Hand-over note, after a visit to a sprinkler and heating contractor

They join steel pipe with grooved couplings and want a portable roll groover that one fitter can take to the pipe. We expect to sell 1,000 a year.

**Pipe:** 1¼ to 6 in steel, 42.2 to 168.3 mm outside, walls 1.65 to 7.1 mm. The tightest bore is 35 mm.

**Groove, by the coupling standard:**
- It starts 15.9 ± 0.76 mm from the pipe's end.
- It is 8.7 ± 0.76 mm wide, but 7.14 ± 0.76 mm on 1¼ and 1½ in.
- It is 1.6 mm deep on small pipe, rising to 2.2 mm on 6 in, each within about 0.2 mm.
- The fitter must be able to correct the groove's diameter in steps of 0.6 mm or less, in gloves.

They don't want to change parts between pipe sizes.

**Two ways of working:**
- On fixed pipe, by hand, with their 300 mm ratchet (½ in square drive).
- On their 38 rpm power drive. Its three-jaw chuck takes a 25.4 mm shank, 25 mm long. Two support bars with ¾ in NPT ends rest on its rails; their centre line lies 30.5 mm below the chuck's axis.

**Carrying:** 15 kg at most. It goes into a van locker 230 mm long, 180 mm wide and 300 mm high, with nothing taken off; anything that dangles may be tucked in.

**Life:** ten years, with about 500 grooves a year in the heaviest 6 in pipe. Sites are wet and gritty, and the tool gets a grease gun now and then but no workshop care.

**Cost:** 450 euros ex works, or the dealers won't stock it.

The maker is a pipe-tool works. At this number it can't pay for forging dies or press tools, and assembly is by hand at one bench.

# The design

**What the pipe asks for**

The hardest case is 6 in pipe with a 7.1 mm wall. I estimate 40 kN between the rolls and allow 100 N·m at the driven roll; both must be measured on the first article. The smallest case sets the room: the driven roll must enter a 35 mm bore, so I make its nose 30 mm.

A fitter pulling hard gives about 350 N on the 300 mm ratchet, or 105 N·m. Everything worked by hand has to live within that.

**Pressing the roll down**

A driven, knurled nose goes inside the pipe, and a free roll with a rib presses from outside. The outer roll could hang on an arm hinged at the back plate, about 55 mm behind the groove. Between the thinnest and thickest walls the roll moves 5.45 mm, which would tip the rib by nearly 6°. A straight slide keeps the rib square, so I take that.

A hydraulic ram could press it. With its hand pump I put that at 3 kg, which would take the tool past 15 kg, and it must hold pressure to hold depth. A screw locks itself. I choose 1 in by 14 threads an inch. At a greased friction of 0.115 the torque is 40 kN × (0.29 lead + 1.61 thread + 0.63 foot) mm = 101 N·m, or about 340 N on the ratchet. The common 1 in by 8 thread would need about 360 N.

The screw stands directly over the groove, so the forming force doesn't tip the slide. It turns in a phosphor bronze bushing, screwed in from below so that its flange bears under the deck. The screw's foot sits in a T-slot in the slide block and lifts the block when backed off, which saves a return spring. It presses on a hardened washer.

The block travels 14.5 mm. Fully up, the rolls stand 13.5 mm apart, which leaves 6.4 mm over the thickest wall. With the thinnest wall the block uses 13.05 mm of the 13.5 mm below its normal raised place.

**One roll for every size**

The standard wants a narrower groove on 1¼ and 1½ in pipe. A second roll would cost money and need changing, and the customer refuses changes. I use one roll with an 8.7 mm rib, 61 mm across, in O1 tool steel, and report the miss. It runs on a full-complement needle bearing; I estimate 47 kN static capacity, and a caged one of this size would fall short of 40 kN.

**Turning the pipe**

A ratchet straight on the drive shaft would need 100 N·m / 0.3 m = 333 N all the way round. A 13-tooth pinion and a 57-tooth gear give 4.38 : 1 and bring that to 76 N before losses. I use module 2. Module 2.5 with the same teeth would make the case about 183 mm wide, too wide for the locker.

The drive shaft runs right through, so the chuck grips its rear end on three flats. The pinion then idles at 38 × 57 / 13 = 167 rpm, slow enough for oil-filled bronze bushings.

The shaft overhangs its front bearing by 37 mm, with 69.6 mm between bearings. The rear one therefore carries 40 × 37.1 / 69.6 = 21 kN and the front one 61 kN. A needle bearing goes in front. Behind is a sealed double-row ball bearing, held both ways because the pipe also pulls along the shaft. The highest nominal bending is just in front of the needle bearing, where the shaft is 28.1 mm: 40,000 × 19.8 / 2,178 = 364 MPa, reversing every turn. That calls for 42CrMo4, with an induction-hardened skin from the nose back to the rear bearing.

**Stopping at the right depth**

A fixed scale would need a new zero for each wall. Instead a ⅜ in by 24 screw rides in the slide, with its knob above a milled flat. The fitter brings the roll snug to the pipe, lays a gauge on the flat, turns the knob down onto it and takes the gauge out. The roll can then sink by the gauge's thickness. Four gauges, 2.2, 2.55, 3.2 and 3.6 mm thick, cover groove depth plus the spring of frame and pipe and the knurl's bite. A quarter turn, which a glove can judge, changes the diameter by 0.53 mm; a 16-thread screw would change it by 0.79 mm. If the fitter keeps pulling after the knob lands, the whole 40 kN can pass through the stem, about 750 MPa at the thread's root. So it is hardened 42CrMo4.

**Frame and making**

The body ties deck, front bearing, slide face and handle together. A welded frame needs many plates, jigs and hours, every time. A sand casting needs one pattern, which 1,000 a year pays for. Aluminium would be lighter, but at less than half the stiffness it would add to the spring that the gauges must allow for. So the body is ductile iron, with draft along the shaft's axis and a core for the handle. The gear housing is a separate iron casting with 4.5 mm walls, centred on a spigot.

Shafts, screws and rolls are turned from bar, then hardened; the drive shaft, groove roll, roll shaft and feed screw's foot are also ground. The gears are hobbed, and the slide block is milled from bar. The cover plate, retainers, roll washers and gauges are laser cut, so they need no press tools. Bearings, flanged bushings, key, pins, circlips, screws, grease fittings and chain are bought.

**Putting it together**

1. The needle bearing, front crank bushing and dowel go into the body. The cover plate follows, then the bronze bushing from below and the feed screw from above.
2. The roll, washers, roll shaft and thrust washer go into the block. The block slides onto the screw's foot from the front, and two retainers hold it from behind.
3. The gear goes on the drive shaft. The housing takes its bushing, bearing, pinion and crank shaft, then the drive shaft.
4. This gearbox slides onto the body and takes five screws.
5. The stop screw and its spring drop in from above, and an E-ring clips on from behind. The side boss's grease fitting, the tag and the gauges come last.

**Check against the brief**

- **Pipe range:** met. The nose is 30 mm in a 35 mm bore, and stroke and stop cover 1.65 to 7.1 mm walls.
- **Groove position:** met on paper. It starts at 15.9 mm, and play in slide (0.1 mm) and roll (0.18 mm), with the block's tilt, moves it by less than 0.5 mm, against 0.76 mm allowed.
- **Groove width:** met from 2 in up, at 8.7 mm. Missed on 1¼ and 1½ in, where the limit is 7.9 mm. The larger sizes need at least 7.94 mm, so no one rib suits all. Question to the buyer: would they take a 7.92 mm rib, 0.02 mm outside both limits, or change to a second roll for the two small sizes?
- **Depth:** to be tested. The allowances for spring are estimates, and a gauge is good to about 0.2 mm. The first groove must be measured and corrected with the knob.
- **Correction step:** met, 0.53 mm against 0.6 mm.
- **No change of parts:** met; only the gauge differs.
- **Ratchet and power drive:** missed for want of a guard. The interfaces are met (½ in sockets, a 25.4 mm shank with 25 mm flats, bars 30.5 mm below its axis), but the near support bar can go in only about 11 mm before it reaches a grease fitting, so the bars are screwed in by hand. The heaviest pipe takes about 340 N to feed, almost all that an arm has, and dry threads will exceed it. So the label reads: "Grease the feed screw first. If the pull is too hard, feed half as much per turn of the pipe. Take the ratchet off the rear socket before using power." As in strip rolling, the force goes roughly with the root of the bite, so the greased pull falls to about 340 × √0.5 = 240 N; the pull with neglected threads must still be measured. The crank socket, at the rear, spins under power, so the ratchet must be off it, though the feed screw on top still needs the ratchet. A swinging guard must always cover either the socket or the shank, so that the chuck can't grip while the ratchet is on. Its hinge, and what holds it in each place, have still to be worked out. Over the shank it must stay clear, because the shank turns when the ratchet drives. Over the socket it has only the 12 mm between the socket's mouth and the chuck's jaws, so the chuck's outside diameter and reach must be measured first. The model that follows lacks this guard and can't be released without it. It also still has the single roll with the 8.7 mm rib.
- **Mass:** met by estimate as modelled, 12.5 to 13.1 kg against 15 kg; the missing guard may add 1.9 kg at most.
- **Locker:** met as modelled, about 194 × 154 × 261 mm with the gauges tucked in, against 230 × 180 × 300 mm; the guard must fit in the room left.
- **Life:** missed on paper, as the heaviest pipe loads the rear bearing beyond its static rating; the rest is to be tested. On the drive shaft, the keyseat has the least fatigue margin. I estimate 28,000 of the heaviest grooves, or 9,000 if hardening helps least, against 5,000 wanted. The stop screw's thread, at up to 750 MPa, and the body beside the slide's window still need fatigue sums. Catalogues rate a 3206 bearing at about 20 kN static, less than the rear one's 21 kN, so it needs a stronger bearing or a longer span before release. The front one's 61 kN must be checked against its maker's static and life ratings.
- **Wet and grit:** to be tested. The rear bearing is sealed, but the front one relies on fresh grease.
- **Cost:** not costed. Castings, machining, bought parts and assembly must be priced against the 450 euros before release. The single roll, the one-piece cast body, the laser-cut plates and the standard bearings serve it.

design.py (build123d, millimetres) builds the pieces and their assembly, and ends with product, the parts list, where each made piece names the folder of its shop programs. Its other words: bodies: what moves as one, the first standing still; joins: how the copies of a body hold; joints: a tree, each at 0 in the pose drawn; holds_by: the pair that keeps a setting, or hand, or load; stops: copies that meet at the end of a range; couples: gears, screws, belts and cables; springs: their two ends; order: each copy with the way it comes from, and how far; show: about six seconds of the product at work; stands: false if it is held, hung or bolted down; along: threaded on before the wire is fixed; in_place: wound, tied or threaded where it sits; yearly: how many are made in a year; spec: the ratings, loads, sizes and flows of such a product; lead: screwed in along its way. Part 1 of 2:

FILE: design.py
"""Portable roll groover for 1-1/4 to 6 inch pipe."""
from functools import cache
from math import acos, atan2, cos, degrees, hypot, pi, radians, sin, tan

from build123d import *


# Stations: x runs along the drive shaft from the joint face of body and housing, z up from the drive shaft's axis.
AXIS_Z = 77
DRAFT = 3
SLOPE = tan(radians(DRAFT))
PLAY, TIGHT, NIP = 0.05, 0.03, 0.02  # running fit; press fit of a bushing; press fit of a hard ring or pin

# Gears
MODULE, GEAR_TEETH, PINION_TEETH, SHIFT, BACKLASH = 2, 57, 13, 0.3, 0.15
CENTRES, CRANK_ANGLE = MODULE * (GEAR_TEETH + PINION_TEETH) / 2, 125
CRANK_Y, CRANK_Z = CENTRES * cos(radians(CRANK_ANGLE)), CENTRES * sin(radians(CRANK_ANGLE))
GEAR_X0, GEAR_X1, GEAR_HUB_D, GEAR_RIM_D, GEAR_RECESS, RECESS_R = -28, -12.5, 45, 98, 3, 2.3
GEAR_HOLES, GEAR_HOLE_D, GEAR_HOLE_R = 6, 18, 36
PINION_X0, PINION_X1, PINION_END, PINION_HUB_D = -29, -12, 10.5, 21
PIN_D, PIN_L, PIN_X, PIN_WALL = 5, 20, 3, 1  # the pin stands clear of the housing's rim, so that a press drives it in and out
MESH = CRANK_ANGLE + 180 + (CRANK_ANGLE * GEAR_TEETH % 360 - 180) / PINION_TEETH
KEY_W, KEY_L, KEYSEAT_DEPTH, KEYWAY_W, KEYWAY_TO, GEAR_BORE = 6.35, 19.05, 3.5, 6.4, 18, 30.02
KEYSEAT_R, KEY_CHAMFER = 0.38, 0.4

# Body
PLATE_R, PLATE_T, LOBE_R = 76, 13, 32
FACE_X, SEAT_X, SEAT_TOP, SEAT_R, TOWER_R, BLEND_R = 34.8, 31.5, 38.5, 55, 55, 3
DECK_W, DECK_FRONT, DECK_CORNER, DECK_TOP, DECK_UNDER, ARM_UNDER = 127, 85, 32, 141.5, 113, 116.5
HANDLE_X0, HANDLE_X1, HANDLE_TOP, HANDLE_UNDER, HANDLE_W = -69, -54, 158.5, 141, 124
GRIP_W, GRIP_X, EDGE_R, HANDLE_BLEND = 86, -16, 6, 1.5
GUSSET_X, GUSSET_Z, GUSSET_T = -36, 90, 10
RIB_FOOT, RIB_ANGLE, RIB_GAP = 63, 60, 70
LEDGE_Z, LEDGE_T, LEDGE = 60, 9, ((4, 70), (15, 68.5), (34, 52.5))
KEEL_T, KEEL_X, KEEL_Z = 14.5, 17, -58
BOSS_X, BOSS_Z, BOSS_R, BOSS_APEX, BOSS_END = 17, -30.5, 17, 34.3, 76
BOSS_FLAT_X = 34.1  # behind the cover plate's face, so that a large pipe's end meets the plate only
NPT_D, NPT_PITCH, NPT_TAPER, NPT_DRILL = 26.67, 25.4 / 14, 1 / 16, 25.4 * 59 / 64  # 3/4-14 NPT (ASME B1.20.1) for the support bars
NPT_FLOOR, NPT_RUN_OUT = 55, 3
NPT_MEAN_D = round(NPT_D - NPT_TAPER * (BOSS_END - NPT_FLOOR - NPT_RUN_OUT) / 2, 1)  # the taper thread is drawn at its mean diameter
FLAT_Z, FLAT_W = 139.5, 25.4
RELIEF_Z, RELIEF_W, CUTTER_R = 119, 60, 10  # the milled underside of the deck
WINDOW_W, WINDOW_Z, WINDOW_X, WEB_X = 38, 47, 16, 17  # the window's floor lies behind the web's back, clear of the tongue
POCKET_W, POCKET_Z0, POCKET_Z1, POCKET_R = 54.5, 70.5, 112, 8
SPIGOT_D, SPIGOT_H, SPIGOT_SEAT = 127, 2.5, 3  # centres the housing and takes the rear bearing's load
NEEDLE_D, NEEDLE_X, NEEDLE_L, LIP_D = 58.74, 5, 25.4, 52  # needle bearing HJ-283716
RACE_D, RACE_BORE, RACE_L = 44.45, 34.925, 25.65  # inner ring IR-222816
NEEDLE_SEAT, RACE_SEAT = NEEDLE_D - NIP, RACE_BORE + NIP
FITTING_D, FITTING_PITCH, FITTING_L, FITTING_AF, FITTING_H = 6.35, 25.4 / 28, 4.8, 7.94, 9.1  # 1/4-28 grease fitting
GREASE_D, FITTING_TAP, FITTING_DRILL = 3, 6.5, 8.5

# Gear housing
FLANGE_R, FLANGE_T, WALL_R, WALL, BACK_X = 77, 6.5, 66.5, 4.5, -35.5
HUB_R, HUB_X, CRANK_BOSS_R, CRANK_BOSS_X, CRANK_SPOT_D = 36.5, -69, 14, -42, 31  # the back of the housing
WAIST, WAIST_R = (-8.5, 87), 25  # the wall dips between gear and pinion, so that the flange shuts the case off from the retainers' pocket
LOBE_RIB_T, LOBE_RIB_X, LOBE_RIB_R = 9, -33.5, 20.8
LOBE_SPOT_D = 69  # the body is faced beyond the flange's lobe
INSIDE_X, HOUSING_DRAFT, HOUSING_RIB_T, SPOT_D, SPOT_X = -31, 2, 6.5, 10, -6
BOLT_R, BOLT_ANGLES, LOBE_BOLT_R = 71.5, (55, 222, 270, 318), 27.5
BOLT_TAP, BOLT_DRILL = 9.2, 10.4
DOWEL_ANGLE, DOWEL_D, DOWEL_L, DOWEL_DEPTH = 100, 4, 16, 10
DOWEL_SLOT_W, DOWEL_SLOT_L = DOWEL_D + PLAY, 5  # the slot points at the spigot, so that the dowel sets only the housing's angle
BALL_D, BALL_BORE, BALL_X0, BALL_X1, BALL_LIP_D, BALL_SPLIT_D = 62, 30, -63.8, -40, 55, 44  # sealed double-row ball bearing 3206-2RS
BORE_GROOVE_D, BORE_GROOVE_W = 65, 2.15  # DIN 472
BUSH_D, BUSH_L, BUSH_FLANGE_D, BUSH_FLANGE_T = 15.875, 9.525, 22.225, 3.175  # oil-filled flanged bushing, whose bore closes to 1/2 inch as it is pressed in
BUSH_SEAT_X, BUSH_FORE_X, BUSH_SEAT_D = -32.4, 14, 24
TAG_W, TAG_L, TAG_T, TAG_X, TAG_ALONG, TAG_HOLE = 23.5, 50.8, 0.61, -20.5, 28, 2.7
TAG_PINS, DRIVE_PIN_D, DRIVE_PIN_L = ((-22, 0), (22, 0)), 2.5, 5  # ISO 8746

# Cover plate
COVER_T, COVER_R, COVER_HOLE, COVER_SCREW_Y, COVER_SCREW_Z = 3.04, 54.5, 35, 36, 25.5
SINK_D, SINK_HOLE = 13.5, 9  # ISO 10642 M6
COVER_TAP, COVER_DRILL = 10.6, 12.2

# Drive shaft and rolls: the groove is the standard one for grooved couplings
GASKET_SEAT, GROOVE_W = 15.9, 8.7
GROOVE_X = SEAT_X + COVER_T + GASKET_SEAT + GROOVE_W / 2
NOSE_D, NOSE_END, NECK_D, NECK_W, NECK_R, STEP_D, STEP_X = 30, 69.5, 24, 12, 1.5, 33, 33
KNURLS, KNURL_MODULE, KNURL_HELIX, KNURL_FLANK, KNURL_LAND = 63, 0.4, 30, 25, 0.25  # a slanting knurl, hobbed as fine teeth
KNURL_X, RUN_OUT_D, RUN_OUT_R = 39.5, 28.1, 2  # the plain band behind the knurl lies at the teeth's root, so that a 20 mm hob runs out
KNURL_PITCH_D, KNURL_DEPTH = KNURLS * KNURL_MODULE / cos(radians(KNURL_HELIX)), 2.25 * KNURL_MODULE
CHUCK_D, CHUCK_END, CHUCK_FLAT, CHUCK_FLAT_X = 25.4, -106, 11, -81
JOURNAL_D, COLLAR_D = BALL_BORE + NIP / 2, 42
JOURNAL_R, RACE_R = 2, 1.5  # ground fillets on both sides of the collar; the front one is the largest that the inner ring clears
GEAR_CHAMFER, KEY_GAP = JOURNAL_R + 0.5, 3  # the gear's bore and the keyseat keep off the journal's fillet
RING_D, RING_GROOVE_D, RING_GROOVE_W, RING_T = 36, 28.6, 1.6, 1.5  # DIN 471
NECK_X0, NECK_X1 = GROOVE_X - NECK_W / 2, GROOVE_X + NECK_W / 2
BANDS = ((KNURL_X, NECK_X0), (NECK_X1, NOSE_END))
CENTRE_D, CENTRE_DEPTH = 6.5, 5.6
GEAR_HUB_X = BALL_X1 + RING_GROOVE_W
KEY_X = GEAR_X1 - JOURNAL_R - KEY_GAP - KEY_L / 2
ROLL_Z, ROLL_D, ROLL_L, RIB_D, RIB_R = 58, 50.8, 22.8, 61, 1.2
ROLL_NEEDLE_D, ROLL_NEEDLE_L, AXLE_D = 38.1, 19.05, 25.4  # full-complement needle bearing GR-16-N
ROLL_BORE = ROLL_NEEDLE_D - NIP
WASHER_T, WASHER_FLAT, WASHER_HOLE, AXLE_X = 1.21, 23, 25.7, 35.3

# Slide block
BLOCK_W, BLOCK_FRONT, BLOCK_Z0, BLOCK_Z1 = 50.8, 79, 38, 113
FORK_W, FORK_TOP, CHEEK_GAP, CHEEK_TOP = 23.4, 89, 25.4, 81.3
LOCK_X, LOCK_D, LOCK_L = 73, 5, 12
DIMPLE_D, DIMPLE_DEPTH, LOCK_SINK = 5.2, 1.5, 1.9  # the set screw seats in the roll shaft, and keeps its grease outlet off the loaded side
WELL_Y, WELL_Z, WELL_D, WELL_DEPTH = 3, 97, 20, 3.5
TONGUE_X, TONGUE_W, TONGUE_Z0, TONGUE_Z1 = WEB_X - 0.1, WINDOW_W - 0.1, 72, 106
NOTCH_Z = 84  # the E-ring lies above the housing's flange, and comes off from behind
SLOT_W, LIP_Z, FOOT_SLOT_W, FOOT_SLOT_Z = 15.875, 110, 20, 106.4
THRUST_D, THRUST_T, THRUST_Z, THRUST_SEAT_D = 15.7, 3, 103.8, 15.875
FURROW_D, FURROW_L, FURROW_DEPTH = 1.587, 12, 0.3  # spreads grease over the thrust washer
RETAINER_T, RETAINER_W, RETAINER_L, RETAINER_Y, RETAINER_Z = 9.53, 21, 23, 16, 95.5
RETAINER_SCREW_Y, RETAINER_SCREW_PITCH, RETAINER_HOLE, RETAINER_TAP, RETAINER_DRILL = 12.5, 11, 6.6, 12.2, 14.5  # M6, class 12.9
STROKE = RETAINER_Z - RETAINER_L / 2 - POCKET_Z0

# Feed screw 1"-14 UNS and crank shaft, both with a 1/2 inch square socket to ISO 1174-1
FEED_D, FEED_PITCH, FEED_TOP, FEED_HEAD_L, FEED_NECK_D, FEED_NECK_L, FEED_HOLE = 25.4, 25.4 / 14, 182.5, 22, 22.5, 3.15, 26.5
FEED_DEPTH, FEED_ROOT = 1, 0.4
FEED_END, TIP_NECK_D, FOOT_D, FOOT_T, FOOT_Z = 114.15, 14, 19, 3, LIP_Z - 3
HEAD_D, SQUARE, SQUARE_DEPTH, PILOT_D, PILOT_DEPTH, MOUTH_D = 28.4, 12.8, 16, 13.5, 19, 18.5
DETENT_D, DETENT_W, DETENT_DEPTH = 15.5, 4.15, 8  # the recess for the ratchet's ball
OUTLET_D, OUTLET_Z = 2, 131  # grease from the block's fitting rises through the screw into its bushing
PASSAGE_D = 5  # lets a deburring tool reach the outlet from the foot
NUT_D, NUT_PITCH, NUT_THREAD, NUT_L, NUT_AF, NUT_FLANGE = 32, 1.5, 12, 16.2, 34.925, 5
NUT_RELIEF_D, NUT_RELIEF_L, NUT_TAP, NUT_DRILL = 30, 2.5, 14.3, 16.6
NUT_BORE, NUT_DEPTH, NUT_ROOT = 23.7, 0.95, 0.3
LIFT = RELIEF_Z - NUT_FLANGE - BLOCK_Z1
CRANK_END, CRANK_HEAD_X = -69, -42.5
CRANK_D, CRANK_TIP = 12.7, 24

# Adjusting screw 3/8"-24 UNF
STOP_X, KNOB_D, KNOB_TOP, KNOB_L, SHOULDER_D, STOP_HOLE = 26, 22, 168, 10, 16, 16.2
STEM_D, STEM_PITCH, SHOULDER_Z, THREAD_Z0, THREAD_Z1, TAIL_D, TAIL_Z = 9.525, 25.4 / 24, 136, 92, 128, 7.5, 80.5
KNOB_TEETH, KNOB_KNURL = 53, 0.9  # a straight knurl, hobbed as fine teeth
INDEX_W, INDEX_DEPTH = 1.2, 0.4
UNDERCUT_D, UNDERCUT_W = 14.5, 2
CLIP_D, CLIP_T, CLIP_GROOVE_W = 6, 0.7, 0.8  # DIN 6799
SPRING_D, SPRING_WIRE, SPRING_COILS, SPRING_FREE = 14, 1.1, 6, 38
STOP_RANGE = KNOB_TOP - KNOB_L - FLAT_Z

# Gauges, ground on both faces. A: 1-1/4 to 2 inch; B: 2-1/2 to 6 inch Sch 10; C: 2-1/2 to 4 inch Sch 40; D: 5 to 6 inch Sch 40
GROOVE_DEPTH = {"A": 1.7, "B": 2.15, "C": 2.2, "D": 2.3}
GIVE = {"A": 0.5, "B": 0.4, "C": 1, "D": 1.3}  # spring of frame and pipe, and the knurl's bite, under each wall's force
GAUGE_T = {k: round(GROOVE_DEPTH[k] + GIVE[k], 2) for k in GIVE}
GAUGE_W, GAUGE_L, GAUGE_HOLE, GAUGE_EYE, GAUGE_FAN = 12.7, 58, 3.2, 3.4, 22
CHAIN_X, CHAIN_PIN_Y, LINK_PITCH, LINK_W, FOLD_R, LEAF_T = 2.5, -52, 12.5, 6.4, 2.9, 1
FOLD_W, EYE_BAR, PIN_IN_EYE, CHAIN_PIN_L, CHAIN_PIN_DEPTH = 1.8, 1.4, 3, 10, 6.5
LINK_LEANS = (90, 35, 5, 6, 8, 12, 18, 24, 30)
RING_R, LOOP_R, RING_WIRE, LOOP_WIRE, RING_LEAN = 11.7, 2.6, 1.6, 1.2, 31  # the split ring's two coils are drawn as one
LOOP_DROP, RING_DROP, GAUGE_DROP = 0.35, RING_R + LOOP_R - (RING_WIRE + LOOP_WIRE) / 2 - 0.05, 12.3
LABEL_X, LABEL_Y, LABEL_L, LABEL_W = 15, 33, 50, 40

UP = (Align.CENTER, Align.CENTER, Align.MIN)
DOWN = (Align.CENTER, Align.CENTER, Align.MAX)


def polar(r, angle, about=(0, 0)):
    return about[0] + r * cos(radians(angle)), about[1] + r * sin(radians(angle))


def deck_top(x):
    return DECK_TOP - x * SLOPE


CRANK = (CRANK_Y, CRANK_Z)
BOLTS = [*(polar(BOLT_R, a) for a in BOLT_ANGLES), polar(LOBE_BOLT_R, CRANK_ANGLE, CRANK)]
DOWEL = polar(LOBE_BOLT_R, DOWEL_ANGLE, CRANK)
DOWEL_SLOT_ANGLE = degrees(atan2(DOWEL[1], DOWEL[0]))
COVER_SCREWS = [(y * COVER_SCREW_Y, z * COVER_SCREW_Z) for y, z in ((-1, 1), (1, 1), (1, -1), (-1, -1))]
RETAINER_SCREWS = [(y * RETAINER_SCREW_Y, RETAINER_Z + z * RETAINER_SCREW_PITCH / 2) for y in (-1, 1) for z in (-1, 1)]
RETAINER_HOLES = [(y - RETAINER_Y, z - RETAINER_Z) for y, z in RETAINER_SCREWS if y > 0]


def belt(*circles):
    """The outline of a belt round circles (x, y, r), taken anticlockwise; a circle of negative radius presses on its back."""
    ways = [degrees(atan2(v - y, u - x) - acos((r - s) / hypot(u - x, v - y)))
            for (x, y, r), (u, v, s) in zip(circles, circles[1:] + circles[:1])]
    with BuildSketch() as outline:
        with BuildLine():
            arcs = [CenterArc((x, y), abs(r), a + 180 * (r < 0), (b - a) % 360 - 360 * (r < 0)) for (x, y, r), a, b in zip(circles, ways[-1:] + ways, ways)]
            for arc, after in zip(arcs, arcs[1:] + arcs[:1]):
                Line(arc @ 1, after @ 0)
        make_face()
    return outline.sketch


def egg(r):
    """The housing's outline at radius r, with its lobe round the pinion."""
    return belt((0, 0, r), (*CRANK, r - PLATE_R + LOBE_R))


def dish(inset=0):
    """The outline of the housing's wall."""
    r = WALL_R - inset
    return belt((0, 0, r), (*WAIST, WALL - WAIST_R - inset), (*CRANK, r - PLATE_R + LOBE_R))


def shield(r, top):
    """Round below, square above."""
    with BuildSketch() as outline:
        with BuildLine():
            ThreePointArc((-r, 0), (0, -r), (r, 0))
            Polyline((r, 0), (r, top), (-r, top), (-r, 0))
        make_face()
    return outline.sketch


def oblong(width, z0, z1, radius=0):
    with BuildSketch() as outline:
        with Locations((0, (z0 + z1) / 2)):
            Rectangle(width, z1 - z0)
        if radius:
            fillet(outline.vertices(), radius)
    return outline.sketch


def disc(r):
    return Face(Wire.make_circle(r))


def turned(*corners):
    """A solid of revolution about z. A corner is (diameter, z) or (diameter, z, chamfer); a negative chamfer is a radius."""
    with BuildPart() as piece:
        with BuildSketch(Plane.XZ) as section:
            with BuildLine():
                Polyline([(d / 2, z) for d, z, *_ in corners], close=True)
            make_face()
            for d, z, size in (c for c in corners if len(c) == 3):
                (chamfer if size > 0 else fillet)(section.vertices().sort_by_distance((d / 2, z))[0], abs(size))
        revolve(axis=Axis.Z)
    return piece.part


def holes(plane, spots, d, depth, point=False):
    """Cuts holes along the plane's normal in the part being built, flat or with a drill's point."""
    tool = turned((0, 0), (d, 0), (d, depth), (0, depth + 0.3 * d * point))
    add([plane.location * Pos(*spot) * tool for spot in spots], mode=Mode.SUBTRACT)


def tapped(plane, spots, d, pitch, thread, depth):
    holes(plane, spots, d, thread)
    holes(plane, spots, round(d - pitch, 1), depth, point=True)


def front(x):
    return Plane.YZ.offset(x)


def back(x):
    """Looks to the rear; its spots are those of front(), flipped."""
    return Plane((x, 0, 0), x_dir=(0, 1, 0), z_dir=(-1, 0, 0))


def flipped(spots):
    return [(u, -v) for u, v in spots]


def way(origin, direction):
    return Plane(origin, z_dir=direction)


def drafted(outline, x0, x1, angle=DRAFT):
    """An outline (y, z) drawn out from x0 to x1, narrowing by the draft."""
    with BuildPart() as prism:
        with BuildSketch(front(x0)):
            add(outline)
        extrude(amount=x1 - x0)
        draft(prism.faces().filter_by(Axis.X, reverse=True), (front if x1 > x0 else back)(x0), angle)
    return prism.part


def mirrored(*side):
    """An outline in plan, from the corners on one side."""
    return Polygon(*flipped(side), *side[::-1], align=None, mode=Mode.PRIVATE)


def seams(builder):
    """The edges where the last feature met the rest, in front of the joint face."""
    return builder.edges(Select.NEW).filter_by(lambda e: e.center().X > 0.1)


def deck_slab(*side_view):
    """A side view, cut to the deck's plan."""
    with BuildPart() as slab:
        with BuildSketch() as plan:
            add(mirrored((HANDLE_X0, HANDLE_W / 2), (0, DECK_W / 2), (DECK_FRONT, DECK_W / 2 - DECK_FRONT * SLOPE)))
            fillet(plan.vertices().group_by(Axis.X)[-1], DECK_CORNER)
        extrude(amount=FEED_TOP)
        with BuildSketch(Plane.XZ):
            Polygon(*side_view, align=None)
        extrude(amount=DECK_W, both=True, mode=Mode.INTERSECT)
    return slab.part


def grip_hole(top):
    """The opening for the fingers, between deck and handle."""
    with BuildPart() as hole:
        with BuildSketch() as plan:
            add(mirrored((HANDLE_X0, GRIP_W / 2), (GRIP_X, GRIP_W / 2 - 1.5)))
            fillet(plan.vertices().group_by(Axis.X)[-1], 9.5)
        extrude(amount=top)
    return hole.part


def near(shapes, *spots):
    return [shapes.sort_by_distance(spot)[0] for spot in spots]


def both(x, y, z):
    return (x, -y, z), (x, y, z)


def arm_under(x):
    return ARM_UNDER - x * SLOPE


def body_frame():
    """Back plate, deck and the arms of the handle."""
    rear = (HANDLE_X0 + HANDLE_X1) / 2
    with BuildPart() as frame:
        add(deck_slab((rear, arm_under(rear)), (0, ARM_UNDER), (0, DECK_UNDER), (DECK_FRONT, DECK_UNDER + DECK_FRONT * SLOPE),
                      (DECK_FRONT, deck_top(DECK_FRONT)), (rear, deck_top(rear))))
        with BuildSketch(mode=Mode.PRIVATE) as plate:
            add(belt((0, 0, PLATE_R), (-CRANK_Y, CRANK_Z, LOBE_R), (*CRANK, LOBE_R)))
            with Locations((0, CRANK_Z)):
                Rectangle(DECK_W, ARM_UNDER - CRANK_Z, align=(Align.CENTER, Align.MIN))
            fillet(plate.vertices().group_by(Axis.Y)[-2], 20)
        add(drafted(plate.sketch, 0, PLATE_T))
        fillet(near(frame.edges(), (PLATE_T, 0, DECK_UNDER)), 6)
        fillet(near(frame.edges(), (PLATE_T, 0, -PLATE_R)), 5)
        fillet(near(frame.faces(), (0, 0, FEED_TOP))[0].edges().sort_by(Axis.X)[1:], 9.5)
        add(grip_hole(HANDLE_TOP), mode=Mode.SUBTRACT)
        fillet(near(frame.edges(), (GRIP_X, 0, DECK_TOP), (GRIP_X, 0, ARM_UNDER), *both(GUSSET_X, DECK_W / 2, ARM_UNDER)), EDGE_R)
    return frame.part

def body_handle():
    with BuildPart() as handle:
        add(deck_slab((HANDLE_X0, arm_under(HANDLE_X0)), (HANDLE_X1, arm_under(HANDLE_X1)), (HANDLE_X1, HANDLE_TOP), (HANDLE_X0, HANDLE_TOP)))
        add(grip_hole(HANDLE_UNDER), mode=Mode.SUBTRACT)
        rear = (HANDLE_X0 + HANDLE_X1) / 2
        fillet(near(handle.edges(), *both(rear, HANDLE_W / 2, HANDLE_TOP)), 13)
        fillet(near(handle.edges(), *both(rear, GRIP_W / 2, HANDLE_UNDER)), 3)
        ends = handle.faces().filter_by(Axis.X).edges()
        fillet([*ends, *near(handle.edges(), *both(rear, HANDLE_W / 2, ARM_UNDER), *both(rear, GRIP_W / 2, ARM_UNDER))], EDGE_R)
    return handle.part

def body_gussets():
    with BuildPart() as gussets:
        top = arm_under(GUSSET_X) + EDGE_R
        add(deck_slab((GUSSET_X, top), (GUSSET_X, top - EDGE_R), (-7, GUSSET_Z), (0, GUSSET_Z - 1), (0, top)))
        with BuildSketch() as gap:
            add(mirrored((GUSSET_X, DECK_W / 2 - GUSSET_T + 1), (0.5, DECK_W / 2 - GUSSET_T)))
            fillet(gap.vertices().group_by(Axis.X)[-1], BLEND_R)
        extrude(amount=DECK_TOP, mode=Mode.SUBTRACT)
        fillet(near(gussets.edges(), *both(-7, DECK_W / 2 - GUSSET_T / 2, GUSSET_Z)), 6)
        fillet(gussets.edges().filter_by(GeomType.LINE).filter_by(lambda e: 0.5 < abs((e % 0).X) < 0.9), BLEND_R)
    return gussets.part


def body_bosses():
    """The bosses for the support bars."""
    nose = BOSS_APEX - BOSS_R
    with BuildPart() as bosses:
        with BuildSketch(Plane.XZ):
            add(belt((-nose, BOSS_Z, BOSS_R + 2 * nose * SLOPE), (nose, BOSS_Z, BOSS_R)))
        extrude(amount=BOSS_END, both=True)
        with BuildSketch():
            add(mirrored((0, BOSS_END), (DECK_FRONT, BOSS_END - DECK_FRONT * SLOPE)))
        extrude(amount=-PLATE_R, mode=Mode.INTERSECT)
        fillet(near(bosses.edges(), *both(FACE_X, BOSS_END, BOSS_Z)), 2)
    return bosses.part


def body_tower():
    """The bearing boss with the side bosses; it runs up into the two ribs under the deck."""
    rise = tan(radians(RIB_ANGLE))
    with BuildPart() as tower:
        add(drafted(shield(TOWER_R, RELIEF_Z + 5), 0, DECK_FRONT))
        with BuildSketch(Plane.XZ):
            Polygon((FACE_X, 0), (DECK_FRONT, 0), (DECK_FRONT, RIB_FOOT + (DECK_FRONT - FACE_X) * rise), (FACE_X, RIB_FOOT), align=None)
        extrude(amount=DECK_W, both=True, mode=Mode.SUBTRACT)
        fillet(near(tower.edges(), *both(GROOVE_X, TOWER_R, RIB_FOOT + (GROOVE_X - FACE_X) * rise)), 4)
        with BuildSketch() as gap:
            add(mirrored((FACE_X, RIB_GAP / 2), (DECK_FRONT, RIB_GAP / 2 + (DECK_FRONT - FACE_X) * SLOPE)))
            fillet(gap.vertices().group_by(Axis.X)[0], BLEND_R)
        extrude(amount=DECK_TOP, mode=Mode.SUBTRACT)
        add(body_bosses())
        fillet(seams(tower), EDGE_R)
    return tower.part


def body_keel():
    with BuildPart() as keel:
        add(drafted(oblong(KEEL_T, 1.5 - PLATE_R, -PLATE_R / 2), 5, SEAT_X - 0.5))
        with BuildSketch(Plane.XZ):
            Polygon((KEEL_X, 1.5 - PLATE_R), (SEAT_X, 1.5 - PLATE_R), (SEAT_X, KEEL_Z), align=None)
        extrude(amount=KEEL_T, both=True, mode=Mode.SUBTRACT)
        fillet(keel.edges().filter_by(lambda e: e.center().X > 6 and e.center().Z < -PLATE_R / 2 - 3), BLEND_R)
    return keel.part


def body_ledges():
    with BuildPart() as ledges:
        add(drafted(oblong(2 * FLANGE_R, LEDGE_Z - LEDGE_T / 2, LEDGE_Z + LEDGE_T / 2), 0, FACE_X, HOUSING_DRAFT))
        with BuildSketch() as plan:
            add(mirrored(*LEDGE))
            fillet(plan.vertices().group_by(Axis.X)[1], 12)
        extrude(amount=DECK_TOP, mode=Mode.INTERSECT)
        fillet(ledges.edges().filter_by(lambda e: abs(e.center().Y) > TOWER_R and abs((e % 0).Z) < 0.5), BLEND_R)
    return ledges.part


@cache
def body_casting():
    with BuildPart() as body:
        add(body_frame())
        for feature in (body_tower(), body_keel(), body_ledges()):
            add(feature)
            fillet(seams(body), BLEND_R)
        add(body_handle())
        fillet(body.edges(Select.NEW).filter_by(lambda e: e.center().Z > deck_top(HANDLE_X1) - 9.6), HANDLE_BLEND)
        add(body_gussets())
        fillet(near(body.edges(), (0, 0, ARM_UNDER)), BLEND_R)
        with BuildSketch(front(FACE_X)):
            Rectangle(2 * PLATE_R, 2 * RIB_FOOT - 2)
        extrude(amount=DECK_FRONT, mode=Mode.SUBTRACT)
    return body.part


def make_body():
    with BuildPart() as body:
        add(body_casting())
        holes(back(0), flipped([CRANK]), LOBE_SPOT_D, PLATE_T)
        with BuildSketch(front(0)):
            Circle((SPIGOT_D - PLAY) / 2)
        extrude(amount=-SPIGOT_H)
        with BuildSketch(front(BOSS_FLAT_X)):
            add(oblong(2 * FLANGE_R, BOSS_Z - BOSS_R, BOSS_Z + BOSS_R))
        extrude(amount=PLATE_T, mode=Mode.SUBTRACT)
        with BuildSketch(front(SEAT_X)):
            add(shield(SEAT_R, SEAT_TOP))
        extrude(amount=PLATE_T, mode=Mode.SUBTRACT)
        with BuildSketch(front(FACE_X)):
            add(oblong(RELIEF_W, RIB_FOOT, RELIEF_Z, CUTTER_R))
        extrude(amount=DECK_FRONT, mode=Mode.SUBTRACT)
        with BuildSketch(front(WINDOW_X)):
            add(oblong(WINDOW_W, WINDOW_Z, RELIEF_Z, CUTTER_R))
        extrude(amount=DECK_FRONT, mode=Mode.SUBTRACT)
        with BuildSketch(front(0)):
            add(oblong(POCKET_W, POCKET_Z0, POCKET_Z1, POCKET_R))
        extrude(amount=WEB_X, mode=Mode.SUBTRACT)
        with BuildSketch(Plane.XY.offset(FLAT_Z)):
            SlotCenterPoint((STOP_X, -DECK_W / 2), (STOP_X, 0), FLAT_W)
        extrude(amount=PLATE_T, mode=Mode.SUBTRACT)
        holes(front(-SPIGOT_H), [(0, 0)], LIP_D, SEAT_X)
        holes(front(NEEDLE_X), [(0, 0)], NEEDLE_SEAT, SEAT_X)
        holes(back(BUSH_FORE_X), flipped([CRANK]), BUSH_SEAT_D, BUSH_FORE_X + SPIGOT_H)
        holes(front(BUSH_FORE_X), [CRANK], BUSH_D, BUSH_L + 2)
        holes(front(0), [DOWEL], DOWEL_D - NIP, DOWEL_DEPTH + 2, point=True)
        tapped(front(0), BOLTS, 5, 0.8, BOLT_TAP, BOLT_DRILL)
        tapped(back(SEAT_X), flipped(COVER_SCREWS), 6, 1, COVER_TAP, COVER_DRILL)
        add([back(SEAT_X).location * Pos(*spot) * countersink(SINK_HOLE) for spot in COVER_SCREWS], mode=Mode.SUBTRACT)
        holes(Plane.XY.offset(RELIEF_Z), [(STOP_X, 0)], STOP_HOLE, DECK_TOP)
        holes(Plane.XY.offset(RELIEF_Z), [(GROOVE_X, 0)], FEED_HOLE, DECK_TOP)
        holes(Plane.XY.offset(RELIEF_Z), [(GROOVE_X, 0)], NUT_D, NUT_TAP)
        holes(Plane.XY.offset(RELIEF_Z), [(GROOVE_X, 0)], NUT_D - NUT_PITCH, NUT_DRILL, point=True)
        holes(way((CHAIN_X, CHAIN_PIN_Y, DECK_TOP), (0, 0, -1)), [(0, 0)], DRIVE_PIN_D, CHAIN_PIN_DEPTH, point=True)
        for side in (-1, 1):
            floor = way((BOSS_X, side * NPT_FLOOR, BOSS_Z), (0, side, 0))
            holes(floor, [(0, 0)], NPT_DRILL, BOSS_END)
            holes(floor.offset(NPT_RUN_OUT), [(0, 0)], NPT_MEAN_D, BOSS_END)
        tapped(way((BOSS_X, -NPT_FLOOR, BOSS_Z), (0, 1, 0)), [(0, 0)], FITTING_D, FITTING_PITCH, FITTING_TAP, NPT_FLOOR)
    return body.part


def housing_rib(angle, reach, x):
    """A sloping rib from the hub out to the back wall."""
    with BuildPart() as rib:
        with BuildSketch(Plane.XY):
            Polygon((HUB_X + 1, HUB_R - 4), (HUB_X + 1, HUB_R - 2), (x, reach), (INSIDE_X - 1, reach), (INSIDE_X - 1, HUB_R - 4), align=None)
        extrude(amount=HOUSING_RIB_T / 2, both=True)
        draft(rib.faces().filter_by(Axis.Z), back(BACK_X), 1.5)
        fillet(rib.edges().filter_by(lambda e: 0.3 < abs((e % 0).X) < 0.95), 1.5)
    return Rot(angle, 0, 0) * rib.part


def lobe_rib():
    """A short sloping rib from the crank's boss out to the edge of the lobe."""
    with BuildPart() as rib:
        with BuildSketch(Plane.XY):
            Polygon((CRANK_BOSS_X + 0.5, 0), (CRANK_BOSS_X + 0.5, CRANK_BOSS_R - 1.5), (LOBE_RIB_X, LOBE_RIB_R), (LOBE_RIB_X + 1, LOBE_RIB_R),
                    (LOBE_RIB_X + 1, 0), align=None)
        extrude(amount=LOBE_RIB_T / 2, both=True)
        draft(rib.faces().filter_by(Axis.Z), back(BACK_X), HOUSING_DRAFT)
    return Rot(CRANK_ANGLE, 0, 0) * Pos(0, CENTRES, 0) * rib.part


def housing_room():
    """The room for the gears."""
    with BuildPart() as room:
        add(drafted(dish(WALL), 0, INSIDE_X, HOUSING_DRAFT))
        fillet(room.faces().sort_by(Axis.X)[0].edges(), 2)
    return room.part


@cache
def housing_casting():
    """The outside of the housing, solid."""
    with BuildPart() as housing:
        steps = ((egg(FLANGE_R), 0, -FLANGE_T, 2), (dish(), -FLANGE_T, BACK_X, BLEND_R), (disc(HUB_R + 1), BACK_X, HUB_X, BLEND_R),
                 (Pos(*CRANK) * disc(CRANK_BOSS_R), BACK_X, CRANK_BOSS_X, 1))
        for outline, x0, x1, edge in steps:
            add(drafted(outline, x0, x1, HOUSING_DRAFT))
            fillet(housing.edges().filter_by_position(Axis.X, x1 - 0.01, x1 + 0.01), edge)
        for x in (-FLANGE_T, BACK_X):
            floor = housing.faces().filter_by(Axis.X).filter_by_position(Axis.X, x - 0.01, x + 0.01)[0]
            fillet([edge for wire in floor.inner_wires() for edge in wire.edges()], 2)
        ribs = [housing_rib(angle, WALL_R - 3, BACK_X + 1) for angle in BOLT_ANGLES]
        for rib in (*ribs, housing_rib(CRANK_ANGLE, CENTRES - CRANK_BOSS_R + 2, CRANK_BOSS_X + 1)):
            add(rib)
            fillet(housing.edges(Select.NEW), 2)
        add(lobe_rib())
    return housing.part


def tag_plane():
    """On the housing's flat side, where the tag lies; its z points outward."""
    side = CRANK_ANGLE + degrees(acos((PLATE_R - LOBE_R) / CENTRES))
    wall = Rot(side, 0, 0) * Pos(-FLANGE_T, WALL_R, -TAG_ALONG) * Rot(0, 0, HOUSING_DRAFT) * Pos(TAG_X + FLANGE_T, 0, 0)
    return Plane(wall * Plane((0, 0, 0), x_dir=(0, 0, 1), z_dir=(0, 1, 0)).location)


def make_gear_housing():
    with BuildPart() as housing:
        add(housing_casting())
        add(housing_room(), mode=Mode.SUBTRACT)
        holes(back(0), [(0, 0)], SPIGOT_D, SPIGOT_SEAT)
        holes(front(HUB_X), [(0, 0)], BALL_LIP_D, -HUB_X)
        holes(front(BALL_X0), [(0, 0)], BALL_D - NIP, -HUB_X)
        holes(front(BALL_X1), [(0, 0)], BORE_GROOVE_D, BORE_GROOVE_W)
        holes(front(CRANK_BOSS_X), [CRANK], BUSH_D, -HUB_X)
        holes(front(BUSH_SEAT_X), [CRANK], BUSH_SEAT_D, -HUB_X)
        holes(back(0), flipped(BOLTS), 5.5, FLANGE_T)
        with BuildSketch(front(0)):
            with Locations(DOWEL):
                SlotOverall(DOWEL_SLOT_L, DOWEL_SLOT_W, rotation=DOWEL_SLOT_ANGLE)
        extrude(amount=-FLANGE_T, mode=Mode.SUBTRACT)
        holes(back(CRANK_BOSS_X), flipped([CRANK]), CRANK_SPOT_D, -HUB_X)
        holes(back(SPOT_X), flipped(BOLTS), SPOT_D, -BACK_X)
        holes(tag_plane().offset(-2 * WALL), TAG_PINS, DRIVE_PIN_D, 2 * WALL)
    return housing.part


def countersink(d):
    return turned((0, 0), (d, 0), (0, d / 2))


def cover_blank():
    with BuildPart() as blank:
        with BuildSketch():
            add(shield(COVER_R, SEAT_TOP - 0.2))
            Circle(COVER_HOLE / 2, mode=Mode.SUBTRACT)
            with Locations(*COVER_SCREWS):
                Circle(SINK_HOLE / 2 - 0.5, mode=Mode.SUBTRACT)
        extrude(amount=COVER_T)
    return blank.part


def make_cover_plate():
    with BuildPart() as plate:
        add(cover_blank())
        with Locations(*[(y, z, COVER_T) for y, z in COVER_SCREWS]):
            CounterSinkHole(SINK_HOLE / 2, SINK_D / 2, counter_sink_angle=90)
    return plate.part


def ring_groove(x):
    return (JOURNAL_D, x), (RING_GROOVE_D, x), (RING_GROOVE_D, x + RING_GROOVE_W), (JOURNAL_D, x + RING_GROOVE_W)


def knurl(x0, x1):
    """The slanting teeth that grip the pipe's bore, from x0 to x1."""
    crest, root, helix = NOSE_D / 2, NOSE_D / 2 - KNURL_DEPTH, radians(KNURL_HELIX)
    top, foot = [degrees((KNURL_LAND / 2 + (crest - r) * tan(radians(KNURL_FLANK))) / cos(helix) / r) for r in (crest, root)]
    tooth = ((root, -foot), (crest, -top), (crest, top), (root, foot))
    with BuildSketch(Plane.XY.offset(x0)) as section:
        Polygon(*[polar(r, 360 * k / KNURLS + a) for k in range(KNURLS) for r, a in tooth], align=None)
    return Solid.extrude_linear_with_rotation(section.sketch.face(), (0, 0, x0), (0, 0, x1 - x0), degrees(2 * (x1 - x0) * tan(helix) / KNURL_PITCH_D))


def drive_roll():
    """Two knurled bands, and the relief between them."""
    with BuildPart() as nose:
        for x0, x1 in BANDS:
            add(knurl(x0, x1))
        add(turned((0, NECK_X0), (NECK_D + 2 * NECK_R, NECK_X0), (NECK_D + 2 * NECK_R, NECK_X1), (0, NECK_X1)))
        add(turned((0, KNURL_X), (RUN_OUT_D, KNURL_X), (NOSE_D + 2, KNURL_X + (NOSE_D + 2 - RUN_OUT_D) / 2), (NOSE_D + 2, NECK_X0, 2),
                   (NECK_D, NECK_X0, -NECK_R), (NECK_D, NECK_X1, -NECK_R), (NOSE_D + 2, NECK_X1, 2), (NOSE_D + 2, NOSE_END, 2),
                   (CENTRE_D, NOSE_END), (0, NOSE_END - CENTRE_DEPTH)), mode=Mode.INTERSECT)
    return nose.part


def make_drive_shaft():
    with BuildPart() as shaft:
        add(turned((0, CHUCK_END), (CHUCK_D, CHUCK_END, 1), (CHUCK_D, HUB_X), (JOURNAL_D, HUB_X, 1),
                   *ring_groove(BALL_X0 - RING_GROOVE_W), *ring_groove(BALL_X1), (JOURNAL_D, GEAR_X1, -JOURNAL_R),
                   (COLLAR_D, GEAR_X1, 0.5), (COLLAR_D, NEEDLE_X, 0.5), (RACE_SEAT, NEEDLE_X, -RACE_R), (RACE_SEAT, SEAT_X - 0.5),
                   (STEP_D, SEAT_X + 0.5), (STEP_D, STEP_X), (RUN_OUT_D, STEP_X, -RUN_OUT_R), (RUN_OUT_D, KNURL_X), (0, KNURL_X)))
        with BuildSketch(Plane.XY.offset(CHUCK_END)):
            with PolarLocations(CHUCK_FLAT, 3):
                Rectangle(CHUCK_D, CHUCK_D, align=(Align.MIN, Align.CENTER))
        extrude(amount=CHUCK_FLAT_X - CHUCK_END, mode=Mode.SUBTRACT)
        with BuildSketch(Plane.YZ.offset(JOURNAL_D / 2 - KEYSEAT_DEPTH)):
            with Locations((0, KEY_X)):
                SlotOverall(KEY_L, KEY_W, rotation=90)
        extrude(amount=KEY_W, mode=Mode.SUBTRACT)
        fillet(near(shaft.faces(), (JOURNAL_D / 2 - KEYSEAT_DEPTH, 0, KEY_X))[0].edges(), KEYSEAT_R)
        add(drive_roll())
    return shaft.part


def teeth(count, shift):
    """An involute spur gear's outline, with a tooth on +x."""
    pitch, angle = MODULE * count / 2, radians(20)
    base, root, tip = pitch * cos(angle), pitch + MODULE * (shift - 1.25), tip_d(count, shift) / 2
    half = (MODULE * (pi / 2 + 2 * shift * tan(angle)) - BACKLASH) / (2 * pitch) + tan(angle) - angle
    start = max(base, root + 0.3 * MODULE)
    radii = [start + (tip - start) * (k / 5) ** 1.5 for k in range(6)]
    flank = [(r, degrees(half - tan(acos(base / r)) + acos(base / r))) for r in radii]
    foot = flank[0][1] + degrees(0.25 * MODULE / root)
    with BuildLine() as tooth:
        rising, falling = [Spline([polar(r, side * t) for r, t in flank]) for side in (-1, 1)]
        ThreePointArc(rising @ 1, (tip, 0), falling @ 1)
        TangentArc(rising @ 0, polar(root, -foot), tangent=-(rising % 0))
        TangentArc(falling @ 0, polar(root, foot), tangent=-(falling % 0))
        Line(polar(root, foot), polar(root, 360 / count - foot))
    return Face(Wire([Rot(0, 0, 360 * k / count) * edge for k in range(count) for edge in tooth.edges()]))


def tip_d(count, shift):
    return MODULE * (count + 2 + 2 * shift)

def make_gear():
    with BuildPart() as gear:
        with BuildSketch(Plane.XY.offset(GEAR_X0)):
            add(teeth(GEAR_TEETH, -SHIFT))
        extrude(amount=GEAR_X1 - GEAR_X0)
        add(turned((0, GEAR_HUB_X), (GEAR_HUB_D, GEAR_HUB_X, 1), (GEAR_HUB_D, GEAR_X0), (0, GEAR_X0)))
        add(turned((GEAR_HUB_D, GEAR_X1), (GEAR_HUB_D, GEAR_X1 - GEAR_RECESS, -RECESS_R), (GEAR_RIM_D, GEAR_X1 - GEAR_RECESS, -RECESS_R),
                   (GEAR_RIM_D, GEAR_X1)), mode=Mode.SUBTRACT)
        with BuildSketch(Plane.XY.offset(GEAR_HUB_X)):
            Circle(GEAR_BORE / 2)
            Rectangle(KEYWAY_TO, KEYWAY_W, align=(Align.MIN, Align.CENTER))
            with PolarLocations(GEAR_HOLE_R, GEAR_HOLES, 180 / GEAR_HOLES):
                Circle(GEAR_HOLE_D / 2)
        extrude(amount=GEAR_X1 - GEAR_HUB_X, mode=Mode.SUBTRACT)
        add(Pos(0, 0, GEAR_X1) * Rot(180, 0, 0) * countersink(GEAR_BORE + 2 * GEAR_CHAMFER), mode=Mode.SUBTRACT)
    return gear.part


def make_pinion():
    with BuildPart() as pinion:
        with BuildSketch(Plane.XY.offset(PINION_X0)):
            add(teeth(PINION_TEETH, SHIFT))
        extrude(amount=PINION_X1 - PINION_X0)
        add(turned((0, PINION_X1), (PINION_HUB_D, PINION_X1), (PINION_HUB_D, PINION_END, 0.5), (0, PINION_END)))
        holes(Plane.XY.offset(PINION_X0), [(0, 0)], CRANK_D, PINION_END - PINION_X0)
        holes(front(-PINION_HUB_D), [(0, PIN_X)], PIN_D, 2 * PINION_HUB_D)
    return pinion.part


def socket(top, inward):
    """Cuts the 1/2 inch square drive socket in the part being built."""
    mouth = Plane((0, 0, top), x_dir=(1, 0, 0), z_dir=(0, 0, inward))
    holes(mouth, [(0, 0)], PILOT_D, PILOT_DEPTH, point=True)
    holes(mouth.offset(DETENT_DEPTH - DETENT_W / 2), [(0, 0)], DETENT_D, DETENT_W)
    add([mouth.location * countersink(MOUTH_D), mouth.location * Box(SQUARE, SQUARE, SQUARE_DEPTH, align=UP, mode=Mode.PRIVATE)], mode=Mode.SUBTRACT)


def make_crank_shaft():
    with BuildPart() as crank:
        add(turned((0, CRANK_END), (HEAD_D, CRANK_END, 1), (HEAD_D, CRANK_HEAD_X, 3), (CRANK_D - PLAY, CRANK_HEAD_X),
                   (CRANK_D - PLAY, CRANK_TIP, 1), (0, CRANK_TIP)))
        socket(CRANK_END, 1)
        holes(front(-CRANK_D), [(0, PIN_X)], PIN_D, 2 * CRANK_D)
    return crank.part


def make_slide_block():
    with BuildPart() as block:
        with Locations((FACE_X, 0, BLOCK_Z0)):
            Box(BLOCK_FRONT - FACE_X, BLOCK_W, BLOCK_Z1 - BLOCK_Z0, align=(Align.MIN, Align.CENTER, Align.MIN))
        with Locations((TONGUE_X, 0, TONGUE_Z0)):
            Box(FACE_X - TONGUE_X, TONGUE_W, TONGUE_Z1 - TONGUE_Z0, align=(Align.MIN, Align.CENTER, Align.MIN))
        for gap, top in ((FORK_W, FORK_TOP), (CHEEK_GAP, CHEEK_TOP)):
            with Locations((GROOVE_X, 0, top)):
                Box(gap, BLOCK_W, top, align=DOWN, mode=Mode.SUBTRACT)
        for width, height in ((SLOT_W, BLOCK_Z1 - FOOT_SLOT_Z), (FOOT_SLOT_W, LIP_Z - FOOT_SLOT_Z)):
            with BuildSketch(Plane.XY.offset(FOOT_SLOT_Z)):
                SlotCenterPoint((0, 0), (GROOVE_X, 0), width)
            extrude(amount=height, mode=Mode.SUBTRACT)
        with BuildSketch(Plane.XY.offset(TONGUE_Z0)):
            SlotCenterPoint((0, 0), (STOP_X, 0), SLOT_W)
        extrude(amount=NOTCH_Z - TONGUE_Z0, mode=Mode.SUBTRACT)
        holes(Plane.XY.offset(THRUST_Z), [(GROOVE_X, 0)], THRUST_SEAT_D, BLOCK_Z1)
        holes(way((GROOVE_X, 0, BLOCK_Z1), (0, 0, -1)), [(0, 0)], GREASE_D, BLOCK_Z1 - WELL_Z + GREASE_D / 2, point=True)
        holes(Plane.XY, [(STOP_X, 0)], STEM_D, BLOCK_Z1)
        holes(front(FACE_X), [(0, ROLL_Z)], AXLE_D, BLOCK_FRONT)
        holes(front(BLOCK_FRONT - WELL_DEPTH), [(WELL_Y, WELL_Z)], WELL_D, WELL_DEPTH)
        tapped(back(BLOCK_FRONT), [(WELL_Y, -WELL_Z)], FITTING_D, FITTING_PITCH, WELL_DEPTH + FITTING_TAP, BLOCK_FRONT - GROOVE_X + GREASE_D / 2)
        holes(way((LOCK_X, 0, ROLL_Z), (0, -1, 0)), [(0, 0)], LOCK_D, BLOCK_W)
        tapped(front(TONGUE_X), RETAINER_SCREWS, 6, 1, RETAINER_TAP, RETAINER_DRILL)
    return block.part


def retainer_blank():
    with BuildPart() as blank:
        with BuildSketch() as outline:
            Rectangle(RETAINER_W, RETAINER_L)
            fillet(outline.vertices().group_by(Axis.X)[-1], POCKET_R)
            fillet(outline.vertices().group_by(Axis.X)[0], 1)
        extrude(amount=RETAINER_T)
    return blank.part


def make_retainer():
    with BuildPart() as retainer:
        add(retainer_blank())
        holes(Plane.XY, RETAINER_HOLES, RETAINER_HOLE, RETAINER_T)
    return retainer.part


def make_groove_roll():
    with BuildPart() as roll:
        with BuildSketch(Plane.XZ) as section:
            with Locations((ROLL_BORE / 2, 0)):
                Rectangle((ROLL_D - ROLL_BORE) / 2, ROLL_L, align=(Align.MIN, Align.CENTER))
                chamfer(section.vertices(), 0.5)
                Rectangle((RIB_D - ROLL_BORE) / 2, GROOVE_W, align=(Align.MIN, Align.CENTER))
            fillet(section.vertices().filter_by(lambda v: abs(abs(v.Y) - GROOVE_W / 2) < 0.01 and v.X > ROLL_D / 2 - 1), RIB_R)
        revolve(axis=Axis.Z)
    return roll.part


def make_roll_shaft():
    with BuildPart() as axle:
        add(turned((0, AXLE_X), (AXLE_D - TIGHT, AXLE_X, 1), (AXLE_D - TIGHT, BLOCK_FRONT, 0.5), (0, BLOCK_FRONT)))
        nipple = way((0, 0, BLOCK_FRONT), (0, 0, -1))
        tapped(nipple, [(0, 0)], FITTING_D, FITTING_PITCH, FITTING_TAP, FITTING_DRILL)
        holes(nipple, [(0, 0)], GREASE_D, BLOCK_FRONT - GROOVE_X + GREASE_D, point=True)
        holes(way((0, 0, GROOVE_X), (-1, 0, 0)), [(0, 0)], GREASE_D, AXLE_D)
        holes(way((-AXLE_D / 2, 0, LOCK_X), (1, 0, 0)), [(0, 0)], DIMPLE_D, DIMPLE_DEPTH, point=True)
    return axle.part


def make_roll_washer():
    with BuildPart() as washer:
        with BuildSketch():
            Circle(ROLL_D / 2)
            Rectangle(ROLL_D, 2 * WASHER_FLAT, mode=Mode.INTERSECT)
            Circle(WASHER_HOLE / 2, mode=Mode.SUBTRACT)
        extrude(amount=WASHER_T / 2, both=True)
    return washer.part


def thread_grooves(crest, depth, root, z0, z1):
    """The feed thread's 60 degree groove, one turn at each lead; depth is outward from the crest's radius."""
    over, mouth = crest - 0.1 * depth, root / 2 + 1.1 * abs(depth) * tan(radians(30))
    with BuildPart() as turn:
        with BuildSketch(Plane.XZ):
            with BuildLine():
                Polyline((crest + depth, -root / 2), (over, -mouth), (over, mouth), (crest + depth, root / 2), close=True)
            make_face()
        sweep(path=Edge.make_helix(FEED_PITCH, FEED_PITCH, crest), is_frenet=True)
    return [Pos(0, 0, z0 + k * FEED_PITCH) * turn.part for k in range(int((z1 - z0) / FEED_PITCH) + 1)]


def make_feed_screw():
    head, neck = FEED_TOP - FEED_HEAD_L, FEED_TOP - FEED_HEAD_L - FEED_NECK_L
    with BuildPart() as screw:
        add(turned((0, FOOT_Z), (FOOT_D, FOOT_Z, 0.5), (FOOT_D, FOOT_Z + FOOT_T), (TIP_NECK_D, FOOT_Z + FOOT_T), (TIP_NECK_D, FEED_END),
                   (FEED_D, FEED_END, 1.5), (FEED_D, neck), (FEED_NECK_D, neck), (FEED_NECK_D, head), (HEAD_D, head, 0.8),
                   (HEAD_D, FEED_TOP, 0.8), (0, FEED_TOP)))
        socket(FEED_TOP, -1)
        holes(Plane.XY.offset(FOOT_Z), [(0, 0)], PASSAGE_D, OUTLET_Z + OUTLET_D - FOOT_Z, point=True)
        holes(way((0, 0, OUTLET_Z), (1, 0, 0)), [(0, 0)], OUTLET_D, FEED_D)
        add(thread_grooves(FEED_D / 2, -FEED_DEPTH, FEED_ROOT, FEED_END - FEED_PITCH, neck + 0.5), mode=Mode.SUBTRACT)
    return screw.part


def make_threaded_bushing():
    with BuildPart() as nut:
        add(turned((0, 0), (NUT_RELIEF_D, 0), (NUT_RELIEF_D, NUT_RELIEF_L), (NUT_D, NUT_RELIEF_L), (NUT_D, NUT_THREAD - 1),
                   (NUT_RELIEF_D, NUT_THREAD), (NUT_RELIEF_D, NUT_L), (0, NUT_L)))
        with BuildSketch():
            RegularPolygon(NUT_AF / 2, 6, major_radius=False)
        extrude(amount=-NUT_FLANGE)
        holes(Plane.XY.offset(-NUT_FLANGE), [(0, 0)], NUT_BORE, NUT_FLANGE + NUT_L)
        add(thread_grooves(NUT_BORE / 2, NUT_DEPTH, NUT_ROOT, FEED_END - RELIEF_Z - 1.5 * FEED_PITCH, NUT_L + 1), mode=Mode.SUBTRACT)
    return nut.part


def make_thrust_washer():
    with BuildPart() as washer:
        add(turned((GREASE_D, 0), (THRUST_D, 0), (THRUST_D, THRUST_T, 0.3), (GREASE_D, THRUST_T)))
        furrow = Plane.XY.offset(THRUST_T + FURROW_D / 2 - FURROW_DEPTH)
        with BuildSketch(furrow):
            SlotCenterToCenter(FURROW_L, FURROW_D)
            split(bisect_by=Plane.XZ)
        revolve(axis=Axis(furrow.origin, furrow.x_dir), mode=Mode.SUBTRACT)
    return washer.part


def make_adjusting_screw():
    under, clip = KNOB_TOP - KNOB_L, NOTCH_Z - CLIP_GROOVE_W
    with BuildPart() as screw:
        add(turned((0, TAIL_Z), (TAIL_D, TAIL_Z, 0.5), (TAIL_D, clip), (CLIP_D, clip), (CLIP_D, NOTCH_Z), (TAIL_D, NOTCH_Z),
                   (TAIL_D, THREAD_Z0 - 1), (STEM_D, THREAD_Z0), (STEM_D, SHOULDER_Z), (SHOULDER_D, SHOULDER_Z, 0.5),
                   (SHOULDER_D, under - UNDERCUT_W), (UNDERCUT_D, under - UNDERCUT_W), (UNDERCUT_D, under),
                   (KNOB_D, under), (KNOB_D, KNOB_TOP, 0.5), (0, KNOB_TOP)))
        with BuildSketch(Plane.XY.offset(under)):
            with PolarLocations(KNOB_D / 2, KNOB_TEETH, 180 / KNOB_TEETH):
                RegularPolygon(KNOB_KNURL, 3, rotation=180)
        extrude(amount=KNOB_L, mode=Mode.SUBTRACT)
        with BuildSketch(Plane.XY.offset(KNOB_TOP)):
            SlotCenterPoint((0, -KNOB_D / 2), (0, 0), INDEX_W)
        extrude(amount=-INDEX_DEPTH, mode=Mode.SUBTRACT)
    return screw.part


def gauge_blank(thickness):
    with BuildPart() as blank:
        with BuildSketch():
            with Locations((0, GAUGE_EYE)):
                RectangleRounded(GAUGE_W, GAUGE_L, 1, align=(Align.CENTER, Align.MAX))
        extrude(amount=thickness / 2, both=True)
    return blank.part


def make_gauge(thickness):
    with BuildPart() as gauge:
        add(gauge_blank(thickness))
        Hole(GAUGE_HOLE / 2)
    return gauge.part


def make_tag():
    with BuildPart() as tag:
        with BuildSketch():
            RectangleRounded(TAG_L, TAG_W, 1)
            with Locations(*TAG_PINS):
                Circle(TAG_HOLE / 2, mode=Mode.SUBTRACT)
        extrude(amount=TAG_T)
    return tag.part


# Bought parts: bearings are plain rings and circlips have no lugs

def ring(outside, inside, z0, z1):
    return turned((inside, z0), (outside, z0), (outside, z1), (inside, z1))


def screw(d, length, head, key, key_depth, top):
    """A socket screw: head is its outline from the shank up to the top."""
    with BuildPart() as part:
        add(turned((0, -length), (d, -length, 0.6), *head, (0, top)))
        with BuildSketch(Plane.XY.offset(top)):
            RegularPolygon(key / 2, 6, major_radius=False)
        extrude(amount=-key_depth, mode=Mode.SUBTRACT)
    return part.part


def make_cap_screw(d, length, head_d, key):
    return screw(d, length, [(d, 0), (head_d, 0), (head_d, d, d / 12)], key, 0.55 * d, d)


def make_retaining_ring(outside, inside, thickness):
    with BuildPart() as clip:
        add(ring(outside, inside, 0, thickness))
        Box(3, outside, 2 * thickness, align=(Align.CENTER, Align.MIN, Align.CENTER), mode=Mode.SUBTRACT)
    return clip.part


def make_e_ring():
    with BuildPart() as clip:
        add(ring(2 * CLIP_D, CLIP_D, 0, CLIP_T))
        Box(2 * CLIP_D, 0.88 * CLIP_D, 2 * CLIP_T, align=(Align.MIN, Align.CENTER, Align.CENTER), mode=Mode.SUBTRACT)
    return clip.part


def make_bushing():
    return turned((CRANK_D, -BUSH_FLANGE_T, 0.3), (BUSH_FLANGE_D, -BUSH_FLANGE_T), (BUSH_FLANGE_D, 0), (BUSH_D + TIGHT, 0),
                  (BUSH_D + TIGHT, BUSH_L, 0.5), (CRANK_D, BUSH_L))
